We want a folding GPS camera quadcopter for people who film their holidays and weekend walks. It has to come out of a daypack, open by hand without tools and fly. Plan on 60,000 a year. Folded, with its propellers on, it must go into a pouch 260 mm square and 80 mm deep. Open and running, it may sweep no more than 480 mm in either direction, and I'd like it under 550 g with its battery.

It should fly for 0.36 h on a charge, at a mean draw of 65 W. The supply is 7.4 V like the rest of our range, and the customer must be able to swap batteries by hand in the field. The battery charges away from the craft from the USB Micro-B lead we already pack. The camera is 4K, and the pilot must be able to change its view in flight from straight ahead to straight down. That camera is the only payload. On flat ground the lens has to stay clear at any angle, because people will leave it pointing down when they land. Use is outdoors in dry weather. Nothing may fold by itself at full throttle, and a battery put in the wrong way up must not go in.

We're an ordinary consumer electronics maker. We can get sheet metal, die casting, machining, plastic moulding, rubber, springs, powder metal, printed prototypes and board assembly, and we buy motors, cells, radio and camera modules from the usual suppliers.

**Design reasoning**

**1. What the brief fixes**

- At 493 g the craft weighs 4.8 N, so each rotor hovers at 1.2 N.
- For climbing and gusts I allow 3.1 N per rotor. That is 12.4 N in all, or 2.6 times the weight.
- On an arm 101 mm long, 3.1 N puts 0.31 N m of bending into the hinge.
- Motor reaction and drag also try to fold the arm. I estimate 0.07 N m, still to be tested.

**2. Large propellers within the span**

- The rotors stand 240 mm apart across and 216 mm fore and aft, and sweep 195 mm. The craft then covers 435 × 411 mm, with 21 mm between the front and rear discs.
- A 150 mm propeller would be easier to stow. Hover power rises roughly as 1/diameter, so 65 W becomes about 84 W and the flight falls below 0.3 h.
- Rigid propellers laid fore and aft on the folded arms would reach 291 mm, too long for the pouch. Each blade therefore swings on its own post, 10 mm from the shaft, and is flung straight in flight.
- A 3 g blade centred 50 mm out pulls 0.003 × 775² × 0.05 = 90 N at 7,400 rpm. The 4.4 mm post is held at both ends, by the hub and by an ear of the spinner.

**3. Arms that pass over each other**

- Fixed arms fail even with the propellers off: 240 mm plus a 25.5 mm pod is 265.5 mm.
- The front arms fold 120° rearward and the rear arms 115° forward. At one height they would collide, so the rear roots sit 20 mm lower.
- The front arms fold first, with their legs up. The leg's clevis then passes about 1.1 mm above the rear shoulder.
- The rear blades splay 25° outward past the front shoulders. Folded size is about 230 × 230 × 70 mm.

**4. A hinge that stays open**

- Each arm turns on a 9 mm sintered steel cam, keyed into the lower shell and located in the upper one. A plastic journal would have to carry the detent ball's point contact.
- The arm's roof and its cover are the two bearings, about 7.1 mm apart. Each takes 313 N mm / 7.1 mm = 44 N.
- A 22 N spring presses a 4 mm ball onto the flank of a notch. The notch lies 5° beyond the stop, so the ball keeps pressing the arm onto the stop. Holding torque is 22 N × 5.4 mm × tan 50° = 0.14 N m before friction, twice the folding torque.

**5. Motors and energy**

- A bought 1806 outrunner of 1,500 rpm per volt drives each hub directly. It runs in two 2 × 5 × 2.5 mm ball bearings.
- Hover needs 0.018 N m against 0.025 N m rated. Full throttle needs 0.045 N m, which is the motor's peak, so it is for seconds only.
- The main board has to work out each motor's torque from its voltage and speed, and allow 3 s of full throttle, or less torque for longer. This limit isn't in the model yet: so far each speed controller only limits its duty to what the rotor's speed allows, and stops on a stall or on its own temperature sensor. At 7,400 rpm the motor itself generates 4.9 of the 7.4 V, so at most 2.5 V × 7.5 A = 19 W heats its 3.8 g of copper: about 38 K in 3 s.
- Heat grows as torque squared: 3.24 times the rated heat at full throttle, 0.52 times at hover. The 3 s are earned back by 3 × 2.24 / 0.48 = 14 s of hovering.
- Once they are spent, the board must lower all four motors together until none exceeds 0.025 N m. That is still 1.4 times the hover torque, enough to hover and land.
- Two 3.5 Ah cells hold 7.4 × 3.5 = 25.9 Wh. Using 90 % at 65 W gives 0.359 h.
- Side by side, the cells would be 70 mm wide, but the rear hinge bosses leave only about 65 mm. They are stacked in a case 38 mm wide and 24 mm high, with 2 mm free above them for swelling.
- The pack slides out of the tail. Chamfers on its top edges stop it going in upside down. A tongue in its floor is the latch, released by about 5 N of thumb force.

**6. A camera inside the nose**

- The belly is only 11 mm off the ground. A hanging gimbal would need longer legs, and the height is already 70 of 80 mm.
- The camera therefore turns on two trunnions in the nose, 23.7 mm up. Pointing down, its front is 23.7 − 18.3 = 5.4 mm above the ground. The rim's edge comes lowest on the way there, at about 74°: 23.7 − √(18.3² + 5.4²) = 4.6 mm.
- A 2 g servo drives it one to one through module 0.7 gears. A camera under 5 g, centred within 18 mm of its axis, needs under 0.9 mN m. The servo is rated at 10 mN m.
- A foam pad takes up play. Its drag has to be tested.

**7. Standing**

- Two legs fold from the front pods, and two fixed feet stand under the rear of the belly.
- A leg is 31.6 mm long from its pin. Sprung jaws should hold it down with about 0.2 N m, or 6 N at the foot.

**8. Making 60,000 a year**

Nearly every plastic part is injection moulded, since each mould is spread over at least 60,000 parts a year.

- *ABS:* both shells (1.4 mm walls, 2° draft), nose plate, battery tunnel, servo bracket, button, camera housing, bezel and tilt sector. ABS can be cemented where the camera needs it.
- *PC-ABS:* arms and arm covers, which take thrust and knocks. The battery case is the V0 flame-retardant grade, welded ultrasonically.
- *Clear PC:* pod caps, which pass light; the front ones also have flexing jaws.
- *PA6-GF30:* blades, hubs, spinners and legs, for stiffness.
- *Others moulded:* acetal pinion and TPE leg tips.
- *Metal:* cams pressed, sintered and hardened; springs coiled from 304 wire; lens ring turned from 6061-T6.
- *Boards:* FR4, one four-layer main board and four small light boards.
- *Foam:* cell pads, die cut.

Bought parts are the motors, cells with protection board and sockets, battery plug, servo, camera, video, GPS and flow modules, aerials, switch, balls, grooved pins, feet, pads, tape, wire sleeves and screws. One 1.7 × 6 mm thread-forming screw serves every joint that is screwed into plastic.

**9. Wires through the hinges**

- Three phase wires and a light pair run down each arm. A collar keeps them off the cam's notches.
- They leave through a window in the heel. Folding unwinds them from the collar, so they slacken.
- A glued sleeve in each arm keeps pull off the solder joints at the motor end.
- The aerials lie in the front arms, away from the cells. The compass is on the main board's tail, away from the battery leads.

**10. Assembly, from below upward**

1. Fit feet, flow sensor and video module to the lower shell.
2. Add servo, camera, tilt sector, nose plate, bracket and GPS.
3. Screw in the battery tunnel with its plug.
4. Build each arm with motor, light, cap, cam, ball, spring and cover, then lower it into its socket.
5. Wire the video module and plug in its aerial, then screw down the main board over it and solder the arm wires from above.
6. Add the button and upper shell, and close with twelve screws from below.
7. Fit the propellers and slide in the battery.

For service, propellers come off from above. The upper shell lifts after twelve screws. Changing an arm means unsoldering five wires, and on a front arm freeing the aerial's lead too. The front right arm's aerial plugs in under the main board, so there the board has to come up first.

**11. Check against the brief**

| Target | Verdict |
|---|---|
| Sweep within 480 mm | Met: 435 × 411 mm |
| Pouch 260 × 260 × 80 mm | Met: about 230 × 230 × 70 mm |
| Under 550 g | To be weighed: the budget is 493 g |
| 0.36 h at 65 W | Not shown: 0.359 h by calculation, just under the target. To be flown on a full charge; if it falls short, the cells need more capacity |
| Opens by hand, without tools | Met by shape; hinge force to be tested |
| 4K camera | Met: bought 4K camera and video modules |
| 7.4 V, Micro-B charging off the craft | Met: two cells, socket in the pack |
| View from ahead to straight down | Met: 0 to 90° |
| Lens clear of flat ground | Met: 4.6 mm at the lowest |
| No folding at full throttle | To be tested: 0.14 against about 0.07 N m |
| Battery swapped by hand, one way up | Met by shape; latch force to be tested |
| Dry outdoor use | To be tested |

Weak spots I accept:

- Nothing is sealed, so rain and wet grass are out.
- The camera has no rubber isolation and only one driven axis, so vibration and roll reach the picture.
- Folded, a rear motor bell stands only about 0.8 mm from the front shoulder.
- The folding order matters: legs up, front arms, then rear arms.

One I don't accept: full throttle uses all of the motor's peak torque, and the motors have no temperature sensors, so a burnt-out winding could drop the craft on whoever is below. The main board must therefore limit how long and how often each motor may exceed its rated 0.025 N m, as section 5 sets out. The 3 s are only calculated, so the craft can't go on sale until that limit has been programmed and tested on hot motors.

design.py (build123d, millimetres) builds the pieces and their assembly, and ends with product, the parts list, where each made piece names the folder of its shop programs. Its other words: bodies: what moves as one, the first standing still; joins: how the copies of a body hold; joints: a tree, each at 0 in the pose drawn; stops: copies that meet at the end of a range; couples: gears, screws, belts and cables; followers: pushed along until they touch; springs: their two ends; cables: drawn only; order: each copy with the way it comes from, and how far; show: about six seconds of the product at work; bends: pressed aside as the other moves; limbs: a latch, tab or flap that bends as part of its piece; yearly: how many are made in a year; spec: the ratings, loads, sizes and flows of such a product; drives: what moves each axis; tools: tool points with their payload; balances: it walks, flies, swims or balances. Part 1 of 3:

FILE: design.py
"""Folding GPS camera quadcopter: nose toward -y, arms open, standing on its two legs and two rear feet."""

import functools
import math

from build123d import *


# Rotor pattern and folding arms
ROTOR_X, ROTOR_Y = 120, 108
FRONT_ARM_L, FRONT_SWEEP, FRONT_FOLD = 101, 34, 120  # pivot to rotor; degrees ahead of abeam
REAR_ARM_L, REAR_SWEEP, REAR_FOLD = 99.5, 35, 115  # pivot to rotor; degrees behind abeam
FRONT_ARM_Z, REAR_ARM_Z = 37, 17  # undersides of the arm roots
FRONT_PIVOT = (ROTOR_X - FRONT_ARM_L * math.cos(math.radians(FRONT_SWEEP)), FRONT_ARM_L * math.sin(math.radians(FRONT_SWEEP)) - ROTOR_Y)
REAR_PIVOT = (ROTOR_X - REAR_ARM_L * math.cos(math.radians(REAR_SWEEP)), ROTOR_Y - REAR_ARM_L * math.sin(math.radians(REAR_SWEEP)))

# Mouldings and their usual thread-forming screw, 1.7 x 6
WALL, DRAFT, RIB, RIB_DRAFT, SHUT_DRAFT = 1.4, 2, 1.2, 0.7, 3
SLIP = 0.12  # play of a seat that is cemented or screwed tight
SCREW_D, SCREW_L, SCREW_HEAD_D, SCREW_HEAD_H = 1.7, 6, 3.2, 1.4
PILOT_D, CLEAR_D, SINK_D, BOSS_D, CUP_D = 1.3, 2.1, 3.7, 4.2, 6.2

# Fuselage
SEAM = [(-8, FRONT_ARM_Z + 2), (20, REAR_ARM_Z + 2)]  # y and z where the seam between the shells steps down
NOSE_Y, TAIL_Y, BELLY_Z = -94.5, 90, 11
FLOOR_Z = BELLY_Z + WALL
# y, half width at the seam, height of the bilge, half width of the belly, height of the belly
HULL = [(-96, 17.8, 27, 15.1, 13.8), (-80.5, 22.2, 21, 16.6, 12.2), (-58, 22.4, 18, 18, BELLY_Z), (-34, 24, 16, 21, BELLY_Z),
        (-8, 26.6, 15, 22.5, BELLY_Z), (20, 26.8, 15, 23, BELLY_Z), (64, 26.5, 15, 23, BELLY_Z), (92, 23.4, 15, 21, BELLY_Z)]
DECK_Z, DECK_EDGE_Z, DECK_SIDE_Z, DECK_BEVEL = 53.4, 50.4, 45.5, 4
TAIL_PEAK_Y, TAIL_SWEEP, TAIL_SLOPE = 86.5, 47, 33  # the two facets that end the deck
# y, height of the crown, height of the crease, half width and height of the foot of the side facet
HOOD = [(-103, 42.6, 41.2, 21, 37), (-95, 44.9, 43.6, 21.5, 40), (-84, 48, 46.9, 22, 43.8), (-72, 50.8, 49.8, 22.2, 47.4),
        (-56, 53.3, 52.3, 23.6, 48.9), (-40, 54.6, 53.6, 25.2, 49), (-26, 55, 54, 26.7, 49), (-8, 55, 54, 28.4, 49)]
HOOD_HALF = 16
# half outlines in plan: x, y, corner radius
FRONT_SHOULDER = [(22.2, -80.5, 5), (40, -65.5, 13), (47.6, -23, 3), (28, -12)]
CHIN_CORNER = (45.5, -24, 3)
HOOD_PLAN = [(0, -100.3), (18, -95.3), *FRONT_SHOULDER, (HOOD_HALF, -24.5), (0, -32)]
REAR_SHOULDER = [(20, 19.5), (48.6, 33, 3), (42, 66.5, 4), (20, 73)]
FRONT_BEVEL, SIDE_BEVEL = 4.5, 1.4  # in plan, on the shoulders' leading and outer edges
FRONT_TOP_Z, REAR_TOP_Z, SHOULDER_DROP = 49, 28.6, 5.5
SCOOP_AT, SCOOP_R, SCOOP_L = (30.5, -2, 54), 12.5, 26
VENT_FIRST, VENT_STEP, VENT_COUNT, VENT_SIZE = (14.2, 14), (0.4, -5), 7, (4.4, 1.3)
PANEL, PANEL_RISE = [(10.4, 48, 1), (14.2, 94)], 0.5
PANEL_SLOT, PANEL_SLOT_W = [(7.3, 59), (8.8, 74)], 1.2
BUTTON_Y, BUTTON_SIZE, BUTTON_TRAVEL, BUTTON_FLANGE_Z = 53, (11, 3.6), 0.25, DECK_Z - WALL - 0.95
SHOULDER_SCREWS, SHELL_SEAT = ([(27, -65.5), (26.5, -28)], [(27.8, 30), (31, 64)]), 1.2  # in the front and in the rear shoulders
LIP_H, LIP_STEP, LIP_PLAY, LIP_DRAFT = 1.2, 0.7, 0.08, 6  # the rebate that aligns the shells along their seam
FOOT_AT, FOOT_D, PAD_D, PAD_H = (15.5, 58), 12, 8, 2
SILL_X = 25.6  # wall between a shoulder and the inside

CAM_D, CAM_BORE, CAM_L, CAM_SINK, CAM_PLAY, CAM_FIT = 9, 4, 13.4, 3.2, 0.1, 0.06
LEAD_IN, CAM_LAND, GUARD_D = 0.35, 0.1, 11.2  # chamfers, the flat that a punch needs beside one, and the collar between cam and wires
NOTCH_R, NOTCH_W, NOTCH_ANGLE = 3, 1.8, 45
OVERTRAVEL = 5  # degrees that a notch lies beyond its stop, so that the ball stays on the flank and presses the arm onto the stop
NOTCH_PITCH = FRONT_FOLD + 2 * OVERTRAVEL
BALL_D, BALL_LIFT = 4, 1.2
BALL_X = (BALL_D / 2 + NOTCH_R * math.cos(math.radians(NOTCH_ANGLE)) - NOTCH_W / 2 * math.sin(math.radians(NOTCH_ANGLE))) / math.cos(math.radians(NOTCH_ANGLE + OVERTRAVEL))
SPRING_D, SPRING_WIRE, SPRING_COILS, SPRING_FREE, SPRING_FITTED = 3.8, 0.7, 13, 17.5, 13.3
SPRING_X = BALL_X + math.sqrt((BALL_D / 2) ** 2 - (SPRING_D / 2 - SPRING_WIRE) ** 2)
HINGE_BOSS_D, ARM_PLAY, STOP_DRAFT = 12, 0.08, 2.2

# Arms: x from the pivot toward the rotor, z from the root's underside
ARM_W, ARM_H, ARM_WALL, ARM_DRAFT = 15, 9, 1.3, 1.5
SLEEVE_W, SLEEVE_FROM, SLEEVE_SLANT, SLEEVE_TOP, SLEEVE_DROP, SLEEVE_BEVEL = 17.5, 28, 2.5, 9.4, 1.5, 1.2
PAD_FROM, PAD_TO, PAD_TOP = 27, 75, 11.4  # the raised pad on a rear arm
COVER_SCREWS, COVER_SEAT, COVER_PLAY, HEEL_X, WINDOW_W = [(25, 0), (68, 0)], 1.5, 0.15, 4, 4.8
HEEL_Z, HEEL_PAD_X, JAW_X, JAW_T = ARM_H / 2 + BALL_D / 2 + 0.1, 8.5, 2.8, 2.1  # the thick roof round the cam, and the jaws beside the ball
JAW_GUSSET = 1.15  # fills the corner between each jaw and the roof, clear of the ball
STOP_X, STOP_PAD_X, STOP_CORE_D, STOP_CORES = 9.5, 16, 1.6, (5.6, 8.6)  # where the open arm meets its stop, the end of the thick roof there, and core holes in the block behind it
POD_D, POD_WALL, MOTOR_SINK = 25.5, 1.3, 2.8
FRONT_POD_TOP, FRONT_POD_BOTTOM, REAR_POD_TOP, REAR_POD_BOTTOM = 6.5, -3.8, 16.5, -1.2
POD_STEP, POD_STEP_H = 0.3, 1.6  # the set-back rim of a rear pod
CAP_RIM, CAP_WALL, CAP_H, CAP_SCREW_Y = 1.4, 1.2, 3.6, 8.4  # inside of the caps
LIGHT_W, LIGHT_D, LIGHT_T, LIGHT_PADS = 10, 21.8, 0.8, [(3.2, -1.2), (3.2, 1.2)]
LIGHT_NOTCH_X, LIGHT_NOTCH_W, LIGHT_NOTCH_R = -0.5, 4.6, 1  # room for the spur of a folded leg

# Leg. A spur on its head lies under the beads of two springy jaws, which hold it down with 0.2 N m, or 6 N at the foot
LEG_D, LEG_TIP_L = 3.7, 6
LEG_PIN_D, LEG_PIN_L, LEG_PIN_RIDGE, LEG_PIN_DROP, LEG_PIN_PLAY = 1.5, 8, 0.04, 0.2, 0.15  # grooved pin ISO 8742
TANG_L, SPUR_L, SPUR_TOP, SPUR_TIP_H = 4.4, 7.4, 1.1, 1.7
CLEVIS_GAP, CLEVIS_T, CLEVIS_L, CLEVIS_Z, CLEVIS_ROOM = 3.8, 1.6, 7.8, (-2.05, 2.6), 1.05
BEAD_H, BEAD_L, BEAD_Z, BEAD_HOLD, BEAD_RELEASE, BEAD_PRESS = 0.4, 1.5, -1.45, 55, 22, 0.03  # a bead's flanks are in degrees off the spur's way
JAW_SPREAD = 2.7  # degrees that a jaw gives as the spur passes
LEG_SPIGOT_D, SPIGOT_L, BARB_D, BARB_L = 2, 4, 2.4, 1.6
LEG_L = FRONT_ARM_Z + FRONT_POD_BOTTOM - CAP_RIM - LEG_PIN_DROP

# Motor and propeller: z from the motor's seat
BELL_D, BELL_FROM, BELL_SHOULDER, BELL_TOP_D, BELL_TOP, BELL_WINDOWS = 23, 3.1, 11.6, 18, 15.3, 8
MOTOR_BASE_D, MOTOR_BASE_H, MOTOR_PCD, MOTOR_TUBE_D, SHAFT_D = 21, 2.8, 12, 7, 2
STATOR_D, STATOR_Z, STATOR_H, TEETH, MAGNETS, AIR_GAP = 18, 5, 6, 12, 14, 0.25
BEARING_D, BEARING_H, BEARING_Z = 5, 2.5, (1.2, 9)
HUB_D, HUB_PLATE, BLADE_PIVOT, HUB_SCREW_Y = 11, 2.3, 10, 2.8
POST_D, POST_FILLET, POST_SPIGOT, EAR_SINK = 4.4, 0.5, 0.8, 0.8
ROOT_D, ROOT_H, ROOT_PLAY, EAR_D, EAR_H, DOME_TOP = 8.4, 4.5, 0.1, 7, 2.7, 29.3
ROOT_Z = BELL_TOP + HUB_PLATE + ROOT_PLAY
EAR_Z = ROOT_Z + ROOT_H + ROOT_PLAY
# radius, leading edge across and high, trailing edge across and high, thickness
BLADE = [(12.5, 2.8, 20, -2.8, 19.9, 3.2), (15, 3.4, 20.4, -3.8, 19.2, 2.8), (18, 4.4, 21, -6.6, 17.6, 2.3), (22, 5.4, 21.5, -11, 15.7, 1.9),
         (27, 6.2, 21.8, -14.8, 14.4, 1.7), (34, 6.5, 21.8, -16.6, 14.2, 1.6), (44, 6.3, 21.8, -16.2, 14.8, 1.5), (56, 5.7, 21.8, -15, 15.8, 1.4),
         (68, 5, 21.8, -13.7, 16.9, 1.3), (79, 4.3, 21.8, -12.4, 18, 1.25), (87, 3.7, 21.8, -11.3, 18.7, 1.2), (92, 3.2, 21.8, -10.3, 19.2, 1.15),
         (95.5, 2.3, 21.7, -8.8, 19.6, 1.1), (97.5, 0, 21.3, -6, 20.2, 1.05)]
BLADE_CAMBER, BLADE_TAIL = 0.04, 1  # share of the chord; the tail stays as thick as the mould fills up to its bevel
REAR_SPLAY = 25  # folded, the rear blades point outward past the front shoulders
BLADE_LEAD, BLADE_LAG = 110, 95  # how far a blade swings each way before it meets the spinner

# Camera and its tilt drive
TILT_Y, TILT_Z, TILT_RANGE = -86, 23.7, 90
CAMERA_D, CAMERA_WALL, CAMERA_L, BEZEL_L, LENS_Y = 13.4, 1.15, 14.2, 3.4, 18.3
RING_D, RING_BORE, RING_L, RING_CHAMFER, BARREL_D = 11.2, 9.4, 1.8, 0.2, 8.6
TRUNNION_D, TRUNNION_FLATS, TRUNNION_BORE, CHEEK_X = 4.6, 3.7, 1.6, 7.2
MODULE, GEAR_TEETH, GEAR_X, GEAR_W, BACKLASH, SECTOR_TEETH = 0.7, 20, 9.2, 2.6, 0.14, range(-6, 2)
PINION_HUB_D, PINION_WEB, PINION_HOLE_D = 7, 1, 1.9
SENSOR_W, SENSOR_RIBS, CAMERA_PIN, CAMERA_PIN_D, CAMERA_PAD = 7.4, (-7, -10.2), (-7, 5.2), 1.2, (8, 5, 2.5)
SERVO_Y = TILT_Y + MODULE * GEAR_TEETH
SERVO_L, SERVO_W, SERVO_X, SERVO_EAR_X, SERVO_SHAFT_D, SERVO_FLATS = 16.2, 8.3, (-8.5, 6), 2, 3.6, 2.8
PLATE_Y, PLATE_HALF, PLATE_FOOT_Z = -92, 15.7, 15
ARCH_BASE_R, ARCH_RIM_R, ARCH_L, ARCH_FOOT_Z = 10.6, 8.3, 4, 12.7
BRACKET_Z, BRACKET_SCREWS = 32.2, [(12.8, -60.5), (-12.8, -60.5)]

# Battery, tunnel and electronics
PACK_HALF, PACK_WALL, PACK_Y, PACK_Z, PACK_SEAM_Z, PACK_PLAY = 19, 1, (-32.5, 102), (FLOOR_Z + 0.1, 36.5), 24, 0.3  # 2 mm stay free over the cells, for a tenth of swelling
CELL_SIZE, CELL_Y, CELL_PAD, PAD_SQUEEZE, TAB_SLIT = (35, 92, 10), 23, (32, 7, 1.5), 0.3, 4
PACK_KEY, PACK_NOSE, PACK_BOARD, BULKHEAD_T = 2, (1.5, 2.5), (33, 1, 17), 1.2
SCALLOP_Y, SCALLOP_DEPTH, SCALLOP_R = (90.6, 95.5, 99.2), 4.5, 3.5
CHARGE_X, CHARGE_SIZE, CHARGE_MOUTH = 12.4, (7.5, 2.45), (6.9, 1.85)  # USB Micro-B receptacle
LATCH_W, LATCH_T, LATCH_ROOT_Y, LATCH_Y, LATCH_END_Y, LATCH_H, LATCH_LIFT = 18, 1.3, 71.6, 85.8, 99, 1.3, 8
THUMB_Y, THUMB_PITCH, THUMB_RIB = 95.5, 2.3, (1.1, 0.8)
PLUG_W, PLUG_H, PLUG_L, PLUG_FLANGE, PLUG_BLADES, PLUG_PITCH = 15, 6, 5.5, 1.2, 4, 3
BULKHEAD_Y = CELL_SIZE[1] / 2 + CELL_PAD[2] - PAD_SQUEEZE  # from the cells' middle
PACK_BOARD_Y = CELL_Y - BULKHEAD_Y - BULKHEAD_T - 0.1
SOCKET_L = PACK_BOARD_Y - PACK_BOARD[1] - PACK_Y[0]
TUNNEL_WALL, TUNNEL_END_Y, TUNNEL_FOOT_Z, TUNNEL_SCREWS = 1.1, 76, 19, [(22.8, 16), (22.8, 58)]
TUNNEL_ROOF_Z, TUNNEL_FRONT_Y = PACK_Z[1] + PACK_PLAY, PACK_Y[0] - PLUG_FLANGE - 0.2
BOARD_CORNER, BOARD_HOLE_D, LIGHT_HOLE_D = 2, 2.2, 2
BOARD_HALF, BOARD_Y, BOARD_Z, BOARD_T, BOARD_SCREWS = 20, (-57, 79), 42, 1.2, [(15.5, -26), (15.5, 20), (15.5, 61)]  # the middle posts stand beside the inertial sensor
COMPASS_AT, BAROMETER_AT, BAROMETER_FOAM = (0, 75), (-9, 20), (6, 6, 3)
PHASE_X, PHASE_PITCH, LIGHT_PITCH = 18.2, 4.2, 2
FRONT_PHASE_Y, FRONT_LIGHT_Y, REAR_PHASE_Y, REAR_LIGHT_Y = -38.5, -47.5, 42, 51
POWER_X, POWER_Y, RECEIVER_AT = 2.3, -48.5, (15.5, 10)
VIDEO_SOCKET_X, GPS_SOCKET_X, SERVO_SOCKET_X, SOCKET_PITCH = -13.5, 0, 13.5, 1
SWITCH_W, SWITCH_BODY_H, SWITCH_H, SWITCH_STEM_D = 6, 3.5, 6, 3.5
VIDEO_Y, VIDEO_Z, VIDEO_SIZE, VIDEO_SCREW_X = -46.5, 18, (36, 18, 1), 15
FLOW_W, FLOW_H, FLOW_LENS_D = 12, 4.6, 5
GPS_Y, GPS_W, GPS_PATCH, TAPE_T = -73, 22, 18, 1
PHASE_WIRE, LIGHT_WIRE, POWER_WIRE, SIGNAL_WIRE, COAX, CAMERA_LEAD = 1.1, 0.6, 2.2, 0.6, 0.8, 1.2
WIRE_BEND, BIGHT_AT = 3.6, (28, -45)
GRIP_X, GRIP_L, GRIP_SECTION, LANE_Z = 14, 10, (5.4, 1.9), 4.05
PHASE_LANES, LIGHT_LANE, COAX_LANE = (2.25, 3.35, 5.05), 4.2, 6  # heights of the wires in an arm
AERIAL_X, AERIAL_Z, AERIAL_SIZE = 49, 4.5, (26, 6, 0.4)  # in the front arms, far from the cells


def lean(height, degrees=DRAFT):
    return height * math.tan(math.radians(degrees))


def both_sides(*places):
    return [(side * x, y) for x, y in places for side in (1, -1)]


def whole(half):
    """A symmetric outline from its +x half, anticlockwise."""
    return [*half, *[(-p[0], *p[1:]) for p in reversed(half) if p[0]]]


def outline(corners, z=0, inset=0, plane=Plane.XY):
    """A face through anticlockwise corners (x, y, radius), with its sides moved in by inset: one size, or one for each side."""
    count = len(corners)
    insets = inset if isinstance(inset, list) else [inset] * count
    points = [Vector(*c[:2], z) for c in corners]
    ways = [(points[(k + 1) % count] - points[k]).normalized() for k in range(count)]
    turns = []
    for k, corner in enumerate(corners):
        a, b = ways[k - 1], ways[k]
        sine = a.cross(b).Z
        tip = points[k] + (b * insets[k - 1] - a * insets[k]) / sine
        if len(corner) < 3:
            turns.append([tip])
            continue
        radius = max(corner[2] - math.copysign(1, sine) * min(insets[k - 1], insets[k]), 0.3)
        half = math.acos(a.dot(b)) / 2
        run = radius * math.tan(half)
        turns.append([tip - a * run, tip + (b - a).normalized() * radius * (1 / math.cos(half) - 1), tip + b * run])
    edges = []
    for turn, following in zip(turns, turns[1:] + turns[:1]):
        edges += [Edge.make_three_point_arc(*turn)] if len(turn) == 3 else []
        edges.append(Edge.make_line(turn[-1], following[0]))
    return plane * Face(Wire(edges))


def prism(corners, z0, z1, draft=RIB_DRAFT, mode=Mode.ADD, plane=Plane.XY):
    """A drafted prism: corners hold at z0, and it narrows toward z1."""
    loft([outline(corners, z0, 0, plane), outline(corners, z1, lean(abs(z1 - z0), draft), plane)], ruled=True, mode=mode)


def block(xs, ys, z0, z1, draft=RIB_DRAFT, mode=Mode.ADD, radius=None):
    """A drafted block or rib between two x and two y, which hold at z0."""
    (x0, x1), (y0, y1) = sorted(xs), sorted(ys)
    prism([(x, y, radius) if radius else (x, y) for x, y in ((x0, y0), (x1, y0), (x1, y1), (x0, y1))], z0, z1, draft, mode)


def boss(d, z0, z1, places=((0, 0),), draft=RIB_DRAFT, mode=Mode.ADD):
    """Drafted round bosses: d holds at z0, and they narrow toward z1."""
    height, radii = abs(z1 - z0), (d / 2, d / 2 - lean(abs(z1 - z0), draft))
    with Locations(*[(x, y, (z0 + z1) / 2) for x, y in places]):
        if draft:
            Cone(*(radii if z1 > z0 else radii[::-1]), height, mode=mode)
        else:
            Cylinder(d / 2, height, mode=mode)


def bore(d, z0, z1, places=((0, 0),), draft=0):
    boss(d, z0, z1, places, draft, Mode.SUBTRACT)


def span(middle, size):
    return middle - size / 2, middle + size / 2


def across(y):
    """The plane of a cross section: its x is the craft's x, its y the height."""
    return Plane.XZ.offset(-y)


def crowned(y, half, crown):
    """A cross section from its +x half, bottom to top, closed by an arc through the crown."""
    points = [Vector(x, y, z) for x, z in half]
    left = [Vector(-p.X, y, p.Z) for p in points]
    chain = [*reversed(left), *points]
    return Face(Wire([*(Edge.make_line(a, b) for a, b in zip(chain, chain[1:])), Edge.make_three_point_arc(points[-1], (0, y, crown), left[-1])]))


# The fuselage's skin. Each body takes an inset, so that the room inside is the same body a wall smaller.
def seam_z(y):
    (y0, z0), (y1, z1) = SEAM
    return z0 + (z1 - z0) * min(max((y - y0) / (y1 - y0), 0), 1)


@functools.cache
def below_seam():
    with BuildPart() as below:
        extrude(outline([(-200, -100), (200, -100), (200, SEAM[1][1]), SEAM[1], SEAM[0], (-200, SEAM[0][1])], -150, plane=Plane.YZ), amount=300, dir=(1, 0, 0))
    return below.part


def end_plane(y, way, side, inset):
    """The drafted end face at y that looks along way, of the upper (side 1) or lower (side -1) shell."""
    return Plane((0, y - way * inset, seam_z(y)), z_dir=(0, way, side * lean(1)))


@functools.cache
def hull(inset=0):
    sections = []
    for y, half, bilge_z, belly_half, belly_z in HULL:
        corners = [(belly_half, belly_z), (half - lean(seam_z(y) - bilge_z), bilge_z), (half + lean(44 - seam_z(y)), 44)]
        sections.append(outline(whole(corners), 0, [inset, inset, -inset, inset, inset, inset], across(y)))
    with BuildPart() as body:
        loft(sections, ruled=True)
        split(bisect_by=end_plane(NOSE_Y, -1, -1, inset), keep=Keep.BOTTOM)
        split(bisect_by=end_plane(TAIL_Y, 1, -1, inset), keep=Keep.BOTTOM)
    return body.part


@functools.cache
def chin(inset=0):
    """The lower half of the two front shoulders."""
    (x0, y0, _), (x1, y1, _) = FRONT_SHOULDER[:2]
    plan = whole([(x0 - (x1 - x0) * 0.2, y0 - (y1 - y0) * 0.2), *FRONT_SHOULDER[1:2], CHIN_CORNER, (22, -9.5)])
    bevels = [FRONT_BEVEL, SIDE_BEVEL, SIDE_BEVEL, SIDE_BEVEL, SIDE_BEVEL, SIDE_BEVEL, FRONT_BEVEL, FRONT_BEVEL]
    seam, knee = SEAM[0][1], FRONT_ARM_Z - 0.5
    with BuildPart() as body:
        loft([outline(plan, seam + 3 + inset, inset - lean(3 + inset)), outline(plan, knee + inset * 0.4, inset + lean(seam - knee)),
              outline(plan, FRONT_ARM_Z - SHOULDER_DROP + inset, [bevel + inset * 0.7 for bevel in bevels])], ruled=True)
    return body.part


@functools.cache
def hip(side, inset=0):
    """The upper (side 1) or lower (side -1) half of the two rear shoulders."""
    plan, seam = whole(REAR_SHOULDER), SEAM[1][1]
    knee, face = (REAR_ARM_Z + ARM_H + 0.9, REAR_TOP_Z) if side > 0 else (REAR_ARM_Z - 1, REAR_ARM_Z - SHOULDER_DROP)
    with BuildPart() as body:
        loft([outline(plan, seam - side * (3 + inset), inset - lean(3 + inset)), outline(plan, knee - side * inset * 0.5, inset + lean(abs(knee - seam))),
              outline(plan, face - side * inset, SIDE_BEVEL + inset * 0.6)], ruled=True)
    return body.part


@functools.cache
def roof(inset=0):
    """All that lies under the crowned hood, its two side facets and the tops of the front shoulders."""
    drop = inset * 1.05
    with BuildPart() as body:
        loft([crowned(y, [(60, 25), (60, foot_z - drop), (foot_x - inset * 0.25, foot_z - drop), (HOOD_HALF - inset * 0.25, crease_z - drop)], crown_z - drop)
              for y, crown_z, crease_z, foot_x, foot_z in HOOD])
    return body.part


@functools.cache
def hood(inset=0):
    """Nose, hood and the upper half of the front shoulders."""
    plan, seam = whole(HOOD_PLAN), SEAM[0][1]
    half = [0.3, 1.5, FRONT_BEVEL, SIDE_BEVEL, SIDE_BEVEL, 0.5, 0.5]
    bevels = half + half[::-1]
    knee, top = FRONT_ARM_Z + ARM_H + 0.3, FRONT_TOP_Z + 0.6
    with BuildPart() as body:
        loft([outline(plan, seam - 3 - inset, inset - lean(3 + inset)), outline(plan, knee - inset * 0.5, inset + lean(knee - seam)),
              outline(plan, top - inset * 0.5, [bevel + inset * 1.1 + 0.2 for bevel in bevels]), outline(plan, 58, [bevel + inset * 1.1 + 0.8 for bevel in bevels])], ruled=True)
        add(roof(inset), mode=Mode.INTERSECT)
    return body.part


def tail_facets(inset):
    sweep, slope = math.radians(TAIL_SWEEP), math.radians(TAIL_SLOPE)
    return [Plane((0, TAIL_PEAK_Y, DECK_Z), z_dir=(side * math.sin(sweep) * math.sin(slope), math.cos(sweep) * math.sin(slope), math.cos(slope))).offset(-inset) for side in (1, -1)]


@functools.cache
def deck(inset=0):
    """The back of the fuselage, with a scoop in each edge and a faceted tail."""
    sections = []
    for y, half, *_ in HULL[3:]:
        side = half - lean(DECK_SIDE_Z - seam_z(y))
        sections.append(crowned(y - inset * (y == HULL[3][0]) * 4, [(half + lean(seam_z(y) - 14) - inset, 14 - inset), (side - inset, DECK_SIDE_Z - inset * 0.35),
                                                                    (side - DECK_BEVEL - inset * 0.4, DECK_EDGE_Z - inset)], DECK_Z - inset))
    with BuildPart() as body:
        loft(sections, ruled=True)
        for plane in (*tail_facets(inset), end_plane(TAIL_Y, 1, 1, inset)):
            split(bisect_by=plane, keep=Keep.BOTTOM)
        for x, y in both_sides(SCOOP_AT[:2]):
            with BuildSketch(Plane.XY.offset(SCOOP_AT[2])):
                with Locations((x, y)):
                    Ellipse(SCOOP_R + inset, SCOOP_L + inset)
                split(bisect_by=Plane.YZ.offset(x), keep=Keep.TOP if x > 0 else Keep.BOTTOM)
            revolve(axis=Axis((x, y, SCOOP_AT[2]), (0, 1, 0)), mode=Mode.SUBTRACT)
    return body.part


@functools.cache
def upper_form(inset=0):
    with BuildPart() as form:
        add([hood(inset), deck(inset), hip(1, inset)])
    return form.part


@functools.cache
def lower_form(inset=0):
    with BuildPart() as form:
        add([hull(inset), chin(inset), hip(-1, inset)])
    return form.part


# The two shells and what stands in them
HINGES = [(FRONT_PIVOT, FRONT_ARM_Z, -FRONT_SWEEP, FRONT_FOLD), (REAR_PIVOT, REAR_ARM_Z, REAR_SWEEP, -REAR_FOLD)]  # on the +x side: pivot, height, heading, swing


def polar(origin, degrees, along, aside=0):
    a = math.radians(degrees)
    return origin[0] + along * math.cos(a) - aside * math.sin(a), origin[1] + along * math.sin(a) + aside * math.cos(a)


def notches(play=0):
    """The outlines of the cam's detent notches, which are also its keyways: one for open, and one to each side for a left or a right arm folded."""
    flank = NOTCH_W / 2 + 2 / math.tan(math.radians(NOTCH_ANGLE))
    corners = [(NOTCH_R + play, play / 2 - NOTCH_W / 2), (NOTCH_R + play + 2, play / 2 - flank), (NOTCH_R + play + 2, flank - play / 2), (NOTCH_R + play, NOTCH_W / 2 - play / 2)]
    return [[polar((0, 0), k * NOTCH_PITCH, *corner) for corner in corners] for k in (-1, 0, 1)]


@functools.cache
def arm_slots(side):
    """What the four arms sweep in the upper (side 1) or lower (side -1) shell; the ends of each slot are the arm's stops."""
    with BuildPart() as slots:
        for pivot, z, heading, swing in HINGES:
            front, way = z == FRONT_ARM_Z, math.copysign(1, swing)
            end = (SLEEVE_TOP + 0.2 if front else ARM_H + 0.3) if side > 0 else -SLEEVE_DROP - 0.2
            taper = lean(ARM_H, ARM_DRAFT) + lean(end - ARM_H, STOP_DRAFT) if side > 0 else lean(-end, STOP_DRAFT)
            opened, folded = ARM_W / 2 - taper - 0.01, (SLEEVE_W if front else ARM_W) / 2 - taper
            plan = [polar(pivot, heading, 0, -way * opened), polar(pivot, heading, 26, -way * opened), polar(pivot, heading + swing / 2, 40),
                    polar(pivot, heading + swing, 44, way * folded), polar(pivot, heading + swing, 0, way * folded)][::int(way)]
            prism(plan, z + end, z + 2 - side * 2, -STOP_DRAFT)
        mirror(about=Plane.YZ)
    return slots.part


def cut_keys(inset=0):
    """Two chamfers along the top of the battery and of the tail's opening: upside down, the battery won't go in."""
    for side in (1, -1):
        split(bisect_by=Plane((side * (PACK_HALF - PACK_KEY), 0, PACK_Z[1]), z_dir=(side, 0, 1)).offset(-inset), keep=Keep.BOTTOM)


def between(a, b, share):
    return a[0] + (b[0] - a[0]) * share, a[1] + (b[1] - a[1]) * share


@functools.cache
def seam_lips(play=0):
    """The lower shell's lip, or with play the upper shell's rebate: along the nose, both pairs of shoulders, the waist and the tail.."""
    flank = [(half, y) for y, half, *_ in HULL]
    runs = [(flank[0], flank[1], 0.38, 0.84), (*FRONT_SHOULDER[:2], 0.12, 0.62), (flank[4], flank[5], 0.1, 0.9), (*REAR_SHOULDER[2:], 0.18, 0.62), (flank[6], flank[7], 0.32, 0.78)]
    with BuildPart() as lips:
        for a, b, *shares in runs:
            start, end = (Vector(*between(a, b, share)) for share in shares)
            along = (end - start).normalized()
            inward, step, top = Vector(-along.Y, along.X), LIP_STEP + LIP_PLAY / 2 - play, LIP_H + 2 * play
            profile = [(step - lean(0.3, LIP_DRAFT), -0.3), (WALL + 0.3, -0.3), (WALL + 0.3, top), (step + lean(top, LIP_DRAFT), top)]
            sections = []
            for point, way in ((start, -1), (end, 1)):
                corners = [point + inward * inset + along * way * (3 * play - lean(rise, LIP_DRAFT)) for inset, rise in profile]
                sections.append(Face(Wire.make_polygon([corner + (0, 0, seam_z(corner.Y) + rise) for corner, (_, rise) in zip(corners, profile)])))
            loft(sections, ruled=True)
        mirror(about=Plane.YZ)
    return lips.part


@functools.cache
def battery_mouth(side):
    """The upper or lower part of the opening in the tail."""
    with BuildPart() as mouth:
        end = TUNNEL_ROOF_Z if side > 0 else FLOOR_Z - 0.05
        block((-PACK_HALF - 0.1, PACK_HALF + 0.1), (TAIL_Y - 4, TAIL_Y + 3), end, SEAM[1][1] - side * 2, -2.5)
        if side > 0:
            cut_keys(-PACK_PLAY)
    return mouth.part


@functools.cache
def nose_window(side):
    """The opening for the nose plate: under the hood's visor, and between the lower shell's two pillars."""
    with BuildPart() as window:
        if side > 0:
            block((-PLATE_HALF, PLATE_HALF), (-106, PLATE_Y - 1), SEAM[0][1] - 1, 50, SHUT_DRAFT)
            add(roof(WALL + 0.3), mode=Mode.INTERSECT)
        else:
            extrude(outline(whole([(13.6, 5), (13.7, 14), (PLATE_HALF - 0.4, 26), (PLATE_HALF + 0.3, 41)]), plane=across(PLATE_Y - 0.05)), amount=8, dir=(0, -1, 0))
    return window.part


def sills(z0, z1, front):
    """The walls between the shoulders and the inside; the wires pass beside them."""
    for side in (1, -1):
        block((side * (SILL_X - 0.5), side * (SILL_X + RIB - 0.4)), (-32.5, -10) if front else (20, 35.5), z0, z1)


@functools.cache
def make_upper_shell():
    with BuildPart() as room:
        add(upper_form(WALL))
        for (pivot, z, *_), screws in zip(HINGES, SHOULDER_SCREWS):
            boss(HINGE_BOSS_D, z + 14, z + ARM_H + ARM_PLAY, both_sides(pivot), mode=Mode.SUBTRACT)
            boss(BOSS_D + 0.3, z + 16, z - 1, both_sides(*screws), mode=Mode.SUBTRACT)
        for front, z in ((True, FRONT_ARM_Z), (False, REAR_ARM_Z)):
            with BuildPart(mode=Mode.SUBTRACT):
                sills(z + (14 if front else 11), z - 3, front)
    with BuildPart() as slots:
        add(arm_slots(1))
        for pivot, z, *_ in HINGES:
            boss(HINGE_BOSS_D, z + 14, z + ARM_H + ARM_PLAY, both_sides(pivot), mode=Mode.SUBTRACT)
    with BuildPart() as panel:
        prism(whole(PANEL), DECK_Z - 1.2, DECK_Z + 1, 10)
        with Locations((0, 0, PANEL_RISE)):
            add(deck(), mode=Mode.INTERSECT)
        for plane in tail_facets(0):
            split(bisect_by=plane, keep=Keep.BOTTOM)
    with BuildPart() as shell:
        add([upper_form(), panel.part])
        add([room.part, below_seam()], mode=Mode.SUBTRACT)
        for opening in (slots.part, battery_mouth(1), nose_window(1), seam_lips(LIP_PLAY)):
            add(opening, mode=Mode.SUBTRACT)
        for (pivot, z, *_), screws in zip(HINGES, SHOULDER_SCREWS):
            # a socket for the cam, and a post that comes down through it to take the hinge's screw
            top, foot = z - CAM_SINK + CAM_L + 0.1, z - CAM_SINK
            bore(CAM_D + CAM_FIT, top, top - 2, both_sides(pivot))
            boss(CAM_BORE - CAM_FIT, top, foot + LEAD_IN, both_sides(pivot), 0.6)
            boss(CAM_BORE - CAM_FIT - 2 * lean(top - foot - LEAD_IN, 0.6), foot + LEAD_IN, foot, both_sides(pivot), 30)
            bore(PILOT_D, foot, foot + SCREW_L, both_sides(pivot))
            bore(PILOT_D, z + 2, z + 2 + SCREW_L + 1.5, both_sides(*screws))
        # louvres, the panel's two slots and the power button's window
        with BuildSketch(Plane.XY.offset(DECK_Z + 2)):
            with Locations(*both_sides(*[(VENT_FIRST[0] + k * VENT_STEP[0], VENT_FIRST[1] + k * VENT_STEP[1]) for k in range(VENT_COUNT)])):
                RectangleRounded(*VENT_SIZE, 0.4)
            for side in (1, -1):
                (x0, y0), (x1, y1) = PANEL_SLOT
                SlotCenterPoint((side * (x0 + x1) / 2, (y0 + y1) / 2), (side * x1, y1), PANEL_SLOT_W)
            with Locations((0, BUTTON_Y)):
                RectangleRounded(BUTTON_SIZE[0] + 0.6, BUTTON_SIZE[1] + 0.6, 1.3)
        extrude(amount=-7, mode=Mode.SUBTRACT)
        block(span(0, BUTTON_SIZE[0] + 1.8), span(BUTTON_Y, BUTTON_SIZE[1] + 1.8), DECK_Z - WALL - 0.6, DECK_Z - WALL + 0.4, 35, Mode.SUBTRACT, 1.9)  # its lead-in
    return shell.part


def screw_sinks():
    """Counterbores in the lower shell's underside for the twelve screws that close the fuselage."""
    for (pivot, z, *_), screws in zip(HINGES, SHOULDER_SCREWS):
        boss(SINK_D, z - CAM_SINK - SHELL_SEAT, z - SHOULDER_DROP - 1, both_sides(pivot), -1)
        boss(SINK_D, z + 2 - SHELL_SEAT, z - SHOULDER_DROP - 1, both_sides(*screws), -1)


def cam_section(z, play=0):
    """The cam's outline, with play all round."""
    with BuildSketch(Plane.XY.offset(z)) as section:
        Circle(CAM_D / 2 + play)
        for corners in notches(play):
            Polygon(*corners, align=None, mode=Mode.SUBTRACT)
    return section.sketch


@functools.cache
def cam_socket():
    """Three keys hold the cam still. It finds them while its arm is still above the rim."""
    mouth = -ARM_PLAY - LEAD_IN
    with BuildPart() as socket:
        loft([cam_section(-CAM_SINK, CAM_FIT / 2), cam_section(mouth, CAM_FIT / 2 + lean(CAM_SINK + mouth, 0.55)), cam_section(0, LEAD_IN)], ruled=True)
    return socket.part


@functools.cache
def make_lower_shell():
    servo_y, servo_z = SERVO_Y + (SERVO_L - SERVO_W) / 2, TILT_Z - SERVO_W / 2
    with BuildPart() as fittings:  # all
        for (pivot, z, *_), screws in zip(HINGES, SHOULDER_SCREWS):
            boss(HINGE_BOSS_D, z - 6, z - ARM_PLAY, both_sides(pivot))
            boss(CUP_D + 0.5, z - 6, z + 3, both_sides(*screws))
        block(span(0, 44), (NOSE_Y - 3, PLATE_Y - 0.1), BELLY_Z, FRONT_ARM_Z + 3, 0.55)  # the nose plate stands behind the pillars
        sills(FRONT_ARM_Z - 6, FRONT_ARM_Z + 3, True)
        sills(REAR_ARM_Z - 6, REAR_ARM_Z + 3, False)
        boss(BOSS_D, BELLY_Z, TUNNEL_FOOT_Z, both_sides(*TUNNEL_SCREWS))
        boss(BOSS_D, BELLY_Z, VIDEO_Z, both_sides((VIDEO_SCREW_X, VIDEO_Y)))
        boss(BOSS_D + 0.2, BELLY_Z, BRACKET_Z, BRACKET_SCREWS, 0.6)
        for side in (1, -1):
            block((side * (CHEEK_X - 0.1), side * (CHEEK_X + 1.5)), (PLATE_Y + WALL + 0.02, TILT_Y + 5), BELLY_Z, TILT_Z + 4, 0.55)  # cheeks that bear the trunnions
            block((side * (FLOW_W / 2 + 0.15), side * (FLOW_W / 2 + 1.25)), span(VIDEO_Y, 8), BELLY_Z, FLOOR_Z + 2.5)  # pocket of the flow sensor
            block((-4, 4), (VIDEO_Y + side * (FLOW_W / 2 + 0.15), VIDEO_Y + side * (FLOW_W / 2 + 1.25)), BELLY_Z, FLOOR_Z + 2.5)
            block((side * (PACK_HALF + 0.1), side * (PACK_HALF + 1.2)), (-6, 10), BELLY_Z, FLOOR_Z + 3)  # rails for the battery
            block((side * (PACK_HALF + 0.1), side * (PACK_HALF + 1.2)), (24, 50), BELLY_Z, FLOOR_Z + 3)
        for x in (SERVO_EAR_X + 1.05, SERVO_X[0] + 3):  # the servo's cradle
            block((x, x + 1.3), span(servo_y, SERVO_L + 3.2), BELLY_Z, TILT_Z, 0.55)
        block((SERVO_X[0] - 1.35, SERVO_X[0] - 0.03), span(servo_y, 9), BELLY_Z, TILT_Z, 0.55)
        block((-7, 7), span(servo_y, SERVO_L + 0.2), servo_z, TILT_Z + 1, -1, Mode.SUBTRACT)
        block(span(0, PLUG_W - 3), (TUNNEL_FRONT_Y - TUNNEL_WALL - 0.3, TUNNEL_FRONT_Y), BELLY_Z, PACK_SEAM_Z - PLUG_H / 2, 0.55)  # carries the battery plug
        with BuildSketch(Plane.YZ):
            with Locations((TILT_Y, TILT_Z)):
                Circle(TRUNNION_D / 2 + 0.1)
            with Locations((TILT_Y, TILT_Z)):
                Trapezoid(TRUNNION_D + 0.2, 5, 91, align=(Align.CENTER, Align.MIN))
        extrude(amount=CHEEK_X + 3, both=True, mode=Mode.SUBTRACT)
    with BuildPart() as room:
        add(lower_form(WALL))
        add(fittings.part, mode=Mode.SUBTRACT)
        boss(FOOT_D - 2 * WALL, FLOOR_Z + 0.5, PAD_H + WALL, both_sides(FOOT_AT), 8)
    with BuildPart() as slots:
        add(arm_slots(-1))
        for pivot, z, *_ in HINGES:
            boss(HINGE_BOSS_D, z - 6, z - ARM_PLAY, both_sides(pivot), mode=Mode.SUBTRACT)
    with BuildPart() as sinks:
        screw_sinks()
    with BuildPart() as shell:
        add(lower_form())
        boss(FOOT_D, FLOOR_Z - 0.2, PAD_H, both_sides(FOOT_AT), 8)  # rear feet
        for pivot, z, *_ in HINGES:  # pads under the cams' sockets
            for end in (z - ARM_PLAY, z - SHOULDER_DROP - 0.3):
                boss(HINGE_BOSS_D + 0.1, z - SLEEVE_DROP - 0.2, end, both_sides(pivot))
        add(below_seam(), mode=Mode.INTERSECT)
        add(seam_lips())
        for opening in (room.part, slots.part, battery_mouth(-1), nose_window(-1), sinks.part):
            add(opening, mode=Mode.SUBTRACT)
        for (pivot, z, heading, swing), screws in zip(HINGES, SHOULDER_SCREWS):
            for side in (1, -1):
                with Locations(Location((side * pivot[0], pivot[1], z), (0, 0, 90 - side * (90 - heading + math.copysign(OVERTRAVEL, swing))))):
                    add(cam_socket(), mode=Mode.SUBTRACT)
            bore(CLEAR_D, z - SHOULDER_DROP, z + 3, both_sides(pivot, *screws))
        bore(PILOT_D, TUNNEL_FOOT_Z, TUNNEL_FOOT_Z - SCREW_L + 0.6, both_sides(*TUNNEL_SCREWS))
        bore(PILOT_D, VIDEO_Z, VIDEO_Z - SCREW_L + 0.4, both_sides((VIDEO_SCREW_X, VIDEO_Y)))
        bore(PILOT_D, BRACKET_Z, BRACKET_Z - SCREW_L, BRACKET_SCREWS)
        # the belly: the camera's downward slot, the flow sensor's eye, air inlets and the latch's window
        with BuildSketch(Plane.XY.offset(BELLY_Z - 1)):
            with Locations((0, TILT_Y - 5)):
                SlotCenterToCenter(10, 2 * CHEEK_X - 0.3, rotation=90)
        extrude(amount=6, mode=Mode.SUBTRACT)
        with BuildSketch(Plane.XY.offset(BELLY_Z - 1)):
            with Locations((0, VIDEO_Y)):
                Circle(FLOW_LENS_D / 2 + 0.2)
            with Locations(*both_sides((12.5, VIDEO_Y - 5.5), (12.5, VIDEO_Y + 5.5), (12.5, VIDEO_Y + 9))):
                SlotOverall(7.5, 1.5)
            with Locations((0, LATCH_Y + 0.1 - 5)):
                RectangleRounded(LATCH_W + 3, 10, 1)
        extrude(amount=WALL + 1.5, mode=Mode.SUBTRACT)
    return shell.part


def arch(y, radius, foot):
    ends = [Vector(side * radius, y, z) for side, z in ((-1, TILT_Z), (-1, foot), (1, foot), (1, TILT_Z))]
    return Face(Wire([*(Edge.make_line(a, b) for a, b in zip(ends, ends[1:])), Edge.make_three_point_arc(ends[-1], (0, y, TILT_Z + radius), ends[0])]))


@functools.cache
def make_nose_plate():
    """The recessed face of the nose, with the raised arch round the camera."""
    back, seam = PLATE_Y + WALL, SEAM[0][1]
    with BuildPart() as plate:
        extrude(crowned(PLATE_Y, [(13.9, PLATE_FOOT_Z), (16.7, 26), (17.1, seam - 0.2), (PLATE_HALF - 0.5, seam - 0.2), (PLATE_HALF - 0.5, 42.8)], 44.1), amount=WALL, dir=(0, 1, 0))
        loft([arch(PLATE_Y, ARCH_BASE_R, PLATE_FOOT_Z), arch(PLATE_Y - 0.2, ARCH_BASE_R - 0.1, PLATE_FOOT_Z)], ruled=True)
        loft([arch(PLATE_Y - 0.2, ARCH_BASE_R - 0.1, ARCH_FOOT_Z), arch(PLATE_Y - ARCH_L, ARCH_RIM_R, ARCH_FOOT_Z + 0.1)], ruled=True)
        loft([arch(back, CHEEK_X - 0.1, 5), arch(PLATE_Y - ARCH_L, CHEEK_X - 0.2, 5)], ruled=True, mode=Mode.SUBTRACT)
        with Locations(*[(side * 13.2, PLATE_Y, TILT_Z + 0.4) for side in (1, -1)]):  # a line across each cheek
            Box(4.6, 0.7, 0.9, mode=Mode.SUBTRACT)
    return plate.part


@functools.cache
def make_power_button():
    """Sits with its socket on the switch's stem, and two skirts square it on the switch's body; its flange keeps it under the deck, with 0.6 to spare."""
    foot, flange, skirt = BOARD_Z + BOARD_T + SWITCH_H, BUTTON_FLANGE_Z, SWITCH_W / 2 + 0.05
    with BuildPart() as button:
        block(span(0, BUTTON_SIZE[0] + 2.4), span(0, 2 * (skirt + RIB) + 0.6), flange, flange - RIB, radius=1.5)
        block(span(0, BUTTON_SIZE[0]), span(0, BUTTON_SIZE[1]), flange, DECK_Z + PANEL_RISE + 0.6, 1, radius=1)
        fillet(button.edges().group_by(Axis.Z)[-1], 0.4)
        block(span(0, SWITCH_STEM_D + 2.5), span(0, 2 * (skirt + RIB) + 0.1), flange - RIB, BOARD_Z + BOARD_T + SWITCH_BODY_H - 1.2)
        block(span(0, BUTTON_SIZE[0]), span(0, 2 * skirt), foot - 1.6, BOARD_Z, -RIB_DRAFT, Mode.SUBTRACT)
        bore(SWITCH_STEM_D + 0.3, foot, foot - 1.6, draft=-1)
        for side in (1, -1):  # cored from below
            block((side * 3.1, side * 4.5), span(0, 1.4), flange - RIB, DECK_Z - 0.4, 1, Mode.SUBTRACT)
    return button.part


@functools.cache
def make_servo_bracket():
    """Holds the servo in its cradle, closes the trunnions' bearings and carries the GPS module."""
    servo_y, top = SERVO_Y + (SERVO_L - SERVO_W) / 2, BRACKET_Z + RIB + 0.1
    x, y = BRACKET_SCREWS[0]
    with BuildPart() as bracket:
        prism(whole([(x + 2.8, y + 2.6, 2), (x + 2.8, y - 3.5, 2), (GPS_W / 2, y - 8, 2), (GPS_W / 2, TILT_Y - 3.2, 2)][::-1]), BRACKET_Z, top, 1)
        for side in (1, -1):
            block((side * (CHEEK_X + 0.05), side * (CHEEK_X + 1.3)), span(TILT_Y, TRUNNION_D + 0.1), BRACKET_Z, TILT_Z + TRUNNION_D / 2 + 0.1)
            block((side * (CHEEK_X + 0.05), side * (CHEEK_X + 1.3)), (TILT_Y, y + 1), BRACKET_Z, TILT_Z + SERVO_W / 2 + 0.6)
            block(span(side * 4.5, RIB), span(servo_y, 12), BRACKET_Z, TILT_Z + SERVO_W / 2)
        bore(CLEAR_D, BRACKET_Z, top, BRACKET_SCREWS)
    return bracket.part


def tunnel_form(inset):
    half = PACK_HALF + PACK_PLAY + TUNNEL_WALL - inset
    block((-half, half), (TUNNEL_FRONT_Y - TUNNEL_WALL + inset, TUNNEL_END_Y + 3 * inset), TUNNEL_ROOF_Z + TUNNEL_WALL - inset, TUNNEL_FOOT_Z - inset, -RIB_DRAFT)


def tunnel_end():
    return Plane((0, TUNNEL_END_Y, TUNNEL_FOOT_Z), z_dir=(0, 1, lean(1, SHUT_DRAFT)))


def plug_notch():
    block(span(0, PLUG_W - 2.8), (TUNNEL_FRONT_Y - 3, TUNNEL_FRONT_Y + 1), PACK_SEAM_Z + PLUG_H / 2 + 0.05, TUNNEL_FOOT_Z - 1, -SHUT_DRAFT)


@functools.cache
def make_battery_tunnel():
    """Roof and sides of the battery bay, with the main board's posts on top."""
    roof_top, half = TUNNEL_ROOF_Z + TUNNEL_WALL, PACK_HALF + PACK_PLAY
    with BuildPart() as tunnel:
        tunnel_form(0)
        split(bisect_by=tunnel_end(), keep=Keep.BOTTOM)
        for x, y in both_sides(*TUNNEL_SCREWS):
            block((math.copysign(half, x), x + math.copysign(2, x)), span(y, 6), TUNNEL_FOOT_Z, TUNNEL_FOOT_Z + RIB)
        boss(BOSS_D, roof_top, BOARD_Z, both_sides(*BOARD_SCREWS))
        with BuildPart(mode=Mode.SUBTRACT):
            tunnel_form(TUNNEL_WALL)
            plug_notch()
        bore(CLEAR_D, TUNNEL_FOOT_Z, TUNNEL_FOOT_Z + RIB, both_sides(*TUNNEL_SCREWS))
        bore(PILOT_D, BOARD_Z, TUNNEL_ROOF_Z, both_sides(*BOARD_SCREWS))
        with BuildSketch(Plane.XY.offset(TUNNEL_ROOF_Z)):  # windows that let the cells' heat out
            with Locations((0, (TUNNEL_FRONT_Y + TUNNEL_END_Y) / 2)):
                with GridLocations(14, 24, 2, 4):
                    RectangleRounded(8, 16, 3)
        extrude(amount=TUNNEL_WALL, mode=Mode.SUBTRACT)
    return tunnel.part


# Battery
def cut_nose(side, inset=0):
    """The lead-in round the battery's nose: its edge above or below, and the ends of the keys."""
    rise, run = PACK_NOSE
    split(bisect_by=Plane((0, PACK_Y[0] + run, PACK_Z[side > 0]), z_dir=(0, -rise, side * run)).offset(-inset), keep=Keep.BOTTOM)
    if side > 0:
        cut_keys(inset)
        for way in (1, -1):
            split(bisect_by=Plane((way * (PACK_HALF - PACK_KEY), PACK_Y[0] + run, PACK_Z[1]), z_dir=(way * run, -rise * math.sqrt(2), run)).offset(-inset), keep=Keep.BOTTOM)


def pack_half(side, inset=0):
    """The upper (side 1) or lower (side -1) half of the battery's case. Its end stands out of the tail, with a scallop for a fingertip in each side."""
    (front, rear), end = PACK_Y, PACK_Z[side > 0] - side * inset
    plan = whole([(PACK_HALF - PACK_NOSE[0], front), (PACK_HALF, front + PACK_NOSE[1]), (PACK_HALF, SCALLOP_Y[0]), (PACK_HALF - SCALLOP_DEPTH, SCALLOP_Y[1], SCALLOP_R),
                  (PACK_HALF, SCALLOP_Y[2]), (PACK_HALF, rear, 1.5)])
    with BuildPart() as half:
        loft([outline(plan, PACK_SEAM_Z, inset), outline(plan, end, inset + lean(abs(end - PACK_SEAM_Z), RIB_DRAFT))], ruled=True)
        cut_nose(side, inset)
    add(half.part)


def socket_notches(side):
    """Half of each opening in the battery's front wall: one for the blade socket, one for the charging socket."""
    for x, width, height in ((0, PLUG_W - 1, PLUG_H), (CHARGE_X, *CHARGE_SIZE)):
        block(span(x, width + 0.2), (PACK_Y[0] - 1, PACK_Y[0] + 2), PACK_SEAM_Z + side * (height / 2 + 0.1), PACK_SEAM_Z - side, -SHUT_DRAFT)


def pack_case(side):
    """The cells lie on foam between two bulkheads; the front one also backs the protection board, so that no plug pushes on them."""
    root = PACK_Z[side > 0] - side * 0.5
    pack_half(side)
    with BuildPart() as hollow:
        pack_half(side, PACK_WALL)
        for way in (1, -1):
            block(span(0, 2 * PACK_HALF), span(CELL_Y + way * (BULKHEAD_Y + BULKHEAD_T / 2), BULKHEAD_T), root, PACK_SEAM_Z + side * TAB_SLIT / 2, 0.55, Mode.SUBTRACT)
            block(span(way * 5, RIB), (PACK_Y[0], PACK_BOARD_Y - PACK_BOARD[1] - 0.05), root, PACK_SEAM_Z + side * (PLUG_H / 2 + 0.3), 0.55, Mode.SUBTRACT)  # ribs ahead of the board
        socket_notches(side)
    add(hollow.part, mode=Mode.SUBTRACT)

@functools.cache
def make_battery_tray():
    """The latch is a tongue cut free in the floor. It runs on out of the tail as a ribbed tab, which a thumb lifts with 5 N."""
    floor = PACK_Z[0]
    with BuildPart() as tray:
        pack_case(-1)
        block(span(0, LATCH_W + 1), (LATCH_ROOT_Y - 0.8, LATCH_END_Y + 0.5), floor + PACK_WALL, floor + LATCH_T, 0)
        with BuildSketch(Plane.XY.offset(floor)):
            with Locations((0, LATCH_ROOT_Y)):
                Rectangle(LATCH_W + 2.4, LATCH_END_Y - LATCH_ROOT_Y + 1.2, align=(Align.CENTER, Align.MIN))
                Rectangle(LATCH_W, LATCH_END_Y - LATCH_ROOT_Y, align=(Align.CENTER, Align.MIN), mode=Mode.SUBTRACT)
        extrude(amount=LATCH_T, mode=Mode.SUBTRACT)
        extrude(outline([(LATCH_Y - 4, floor), (LATCH_Y - 1, floor - LATCH_H), (LATCH_Y, floor - LATCH_H), (LATCH_Y, floor)], plane=Plane.YZ), amount=LATCH_W / 2, both=True)
        for k in (-1, 0, 1):
            block(span(0, LATCH_W - 4), span(THUMB_Y + k * THUMB_PITCH, THUMB_RIB[0]), floor, floor - THUMB_RIB[1], 5)
    return tray.part


@functools.cache
def make_battery_lid():
    with BuildPart() as lid:
        pack_case(1)
        for x, y in both_sides((PACK_HALF - PACK_WALL - 0.65, PACK_Y[0] + 4.3), (PACK_HALF - PACK_WALL - 0.65, TAIL_Y - 6)):  # tongues that locate it in the tray for welding
            block(span(x, 1.1), span(y, 3), PACK_SEAM_Z, PACK_SEAM_Z - 2)
            block(span(x + math.copysign(0.25, x), 1.6), span(y, 3), PACK_SEAM_Z, PACK_Z[1] - 0.5, -0.55)
        for end, inward in zip(PACK_Y, (1, -1)):  # and one at each end
            y = end + inward * (PACK_WALL + 0.65)
            block(span(-CHARGE_X, 3), span(y, 1.1), PACK_SEAM_Z, PACK_SEAM_Z - 2)
            block(span(-CHARGE_X, 3), span(y - inward * 0.25, 1.6), PACK_SEAM_Z, PACK_Z[1] - 0.5, -0.55)
        stop_z = PACK_Z[0] + LATCH_T + lean(THUMB_Y + 2 - LATCH_ROOT_Y, LATCH_LIFT)
        for width, length in ((7, 1.3), (1.3, 4)):  # a cross-shaped post that stops the latch before a thumb can overbend it
            block(span(0, width), span(THUMB_Y, length), PACK_Z[1] - 0.5, stop_z, 0.55)
        cut_nose(1)
    return lid.part


@functools.cache
def make_cell():
    with BuildPart() as cell:
        Box(*CELL_SIZE, align=(Align.CENTER, Align.CENTER, Align.MIN))
        fillet(cell.edges().filter_by(Axis.Y), 1.5)
    return cell.part


@functools.cache
def make_cell_pad():
    with BuildPart() as pad:
        Box(*CELL_PAD, align=(Align.CENTER, Align.CENTER, Align.MIN))
    return pad.part


@functools.cache
def make_protection_board():
    with BuildPart() as board:
        Box(*PACK_BOARD, align=(Align.CENTER, Align.MAX, Align.CENTER))
        with Locations(*[(x, -PACK_BOARD[1], z) for x in (-11, 11) for z in (-4.5, 4.5)]):
            Box(4, 1, 5, align=(Align.CENTER, Align.MAX, Align.CENTER))
        with Locations(*[(x, 0, z) for x in (-8, 8) for z in (-1, 1)]):  # the cells' tabs
            Box(5, CELL_Y - CELL_SIZE[1] / 2 - PACK_BOARD_Y, 0.2, align=(Align.CENTER, Align.MIN, Align.CENTER))
    return board.part


@functools.cache
def make_battery_socket():
    with BuildPart() as socket:
        Box(PLUG_W - 1, SOCKET_L, PLUG_H, align=(Align.CENTER, Align.MIN, Align.CENTER))
        with Locations((0, PACK_WALL + 0.1, 0)):  # its flange lies behind the case's wall
            Box(PLUG_W + 1.4, PLUG_FLANGE, PLUG_H, align=(Align.CENTER, Align.MIN, Align.CENTER))
        with GridLocations(PLUG_PITCH, 0, PLUG_BLADES, 1):
            Box(0.6, 5, PLUG_H - 1.8, align=(Align.CENTER, Align.MIN, Align.CENTER), mode=Mode.SUBTRACT)
    return socket.part


@functools.cache
def make_charging_socket():
    with BuildPart() as socket:
        Box(CHARGE_SIZE[0], SOCKET_L, CHARGE_SIZE[1], align=(Align.CENTER, Align.MIN, Align.CENTER))
        Box(CHARGE_MOUTH[0], 3.5, CHARGE_MOUTH[1], align=(Align.CENTER, Align.MIN, Align.CENTER), mode=Mode.SUBTRACT)
    return socket.part


@functools.cache
def make_battery_plug():
    """Its neck sits in the notch of the tunnel's front wall, between two flanges, and its blades reach into the battery."""
    with BuildPart() as plug:
        Box(PLUG_W - 3, PLUG_L, PLUG_H, align=(Align.CENTER, Align.MAX, Align.CENTER))
        Box(PLUG_W + 1, PLUG_FLANGE, PLUG_H + 2, align=(Align.CENTER, Align.MAX, Align.CENTER))
        with Locations((0, -PLUG_L, 0)):
            Box(PLUG_W + 1, PLUG_L - PLUG_FLANGE - TUNNEL_WALL - 0.5, PLUG_H + 2, align=(Align.CENTER, Align.MIN, Align.CENTER))
        with GridLocations(PLUG_PITCH, 0, PLUG_BLADES, 1):
            Box(0.6, 4.5, PLUG_H - 2.4, align=(Align.CENTER, Align.MIN, Align.CENTER))
    return plug.part


# Boards and bought modules
def phase_pads(side, front):
    return [(side * PHASE_X, (FRONT_PHASE_Y if front else REAR_PHASE_Y) + k * PHASE_PITCH) for k in (-1, 0, 1)]


def light_pads(side, front):
    return [(side * PHASE_X, (FRONT_LIGHT_Y if front else REAR_LIGHT_Y) + k * LIGHT_PITCH / 2) for k in (-1, 1)]


@functools.cache
def make_main_board():
    with BuildPart() as board:
        with BuildSketch():
            with Locations((0, sum(BOARD_Y) / 2)):
                RectangleRounded(2 * BOARD_HALF, BOARD_Y[1] - BOARD_Y[0], BOARD_CORNER)
            with Locations(*both_sides(*BOARD_SCREWS)):
                Circle(BOARD_HOLE_D / 2, mode=Mode.SUBTRACT)
        extrude(amount=BOARD_T)
    return board.part


@functools.cache
def make_light_board():
    with BuildPart() as board:
        with BuildSketch():
            Circle(LIGHT_D / 2)
            Rectangle(LIGHT_W, LIGHT_D + 1, mode=Mode.INTERSECT)
            with Locations((0, CAP_SCREW_Y), (0, -CAP_SCREW_Y)):
                Circle(LIGHT_HOLE_D / 2, mode=Mode.SUBTRACT)
            with Locations((LIGHT_NOTCH_X, 0)):
                RectangleRounded(LIGHT_W, LIGHT_NOTCH_W, LIGHT_NOTCH_R, align=(Align.MAX, Align.CENTER), mode=Mode.SUBTRACT)
        extrude(amount=LIGHT_T)
    return board.part


@functools.cache
def make_switch_body():
    with BuildPart() as body:
        Box(SWITCH_W, SWITCH_W, SWITCH_BODY_H, align=(Align.CENTER, Align.CENTER, Align.MIN))
        with GridLocations(7.4, 4.5, 2, 2):
            Box(1.6, 0.7, 0.3, align=(Align.CENTER, Align.CENTER, Align.MIN))
        bore(SWITCH_STEM_D + 0.1, SWITCH_BODY_H, SWITCH_BODY_H - 2 - BUTTON_TRAVEL)
    return body.part


@functools.cache
def make_switch_stem():
    with BuildPart() as stem:
        boss(SWITCH_STEM_D, SWITCH_BODY_H - 2, SWITCH_H, draft=0)
        chamfer(stem.edges().group_by(Axis.Z)[-1], 0.15)
    return stem.part


@functools.cache
def make_video_board():
    with BuildPart() as board:
        with BuildSketch():
            RectangleRounded(*VIDEO_SIZE[:2], 2)
            with Locations(*both_sides((VIDEO_SCREW_X, 0))):
                Circle(CLEAR_D / 2, mode=Mode.SUBTRACT)
        extrude(amount=VIDEO_SIZE[2])
    return board.part


@functools.cache
def make_video_spreader():
    with BuildPart() as spreader:
        Box(20, 14, 2, align=(Align.CENTER, Align.CENTER, Align.MIN))
        with Locations((0, 0, 2)):
            with GridLocations(0, 2.2, 1, 6):
                Box(20, 1, 1.2, align=(Align.CENTER, Align.CENTER, Align.MIN))
    return spreader.part


@functools.cache
def make_flow_sensor():
    with BuildPart() as sensor:
        Box(FLOW_W, FLOW_W, FLOW_H, align=(Align.CENTER, Align.CENTER, Align.MIN))
        boss(FLOW_LENS_D, 0, 0.3 - WALL, draft=0)
    return sensor.part


@functools.cache
def make_flow_pad():
    with BuildPart() as pad:
        Box(FLOW_W - 2, FLOW_W - 2, 1.5, align=(Align.CENTER, Align.CENTER, Align.MIN))
    return pad.part
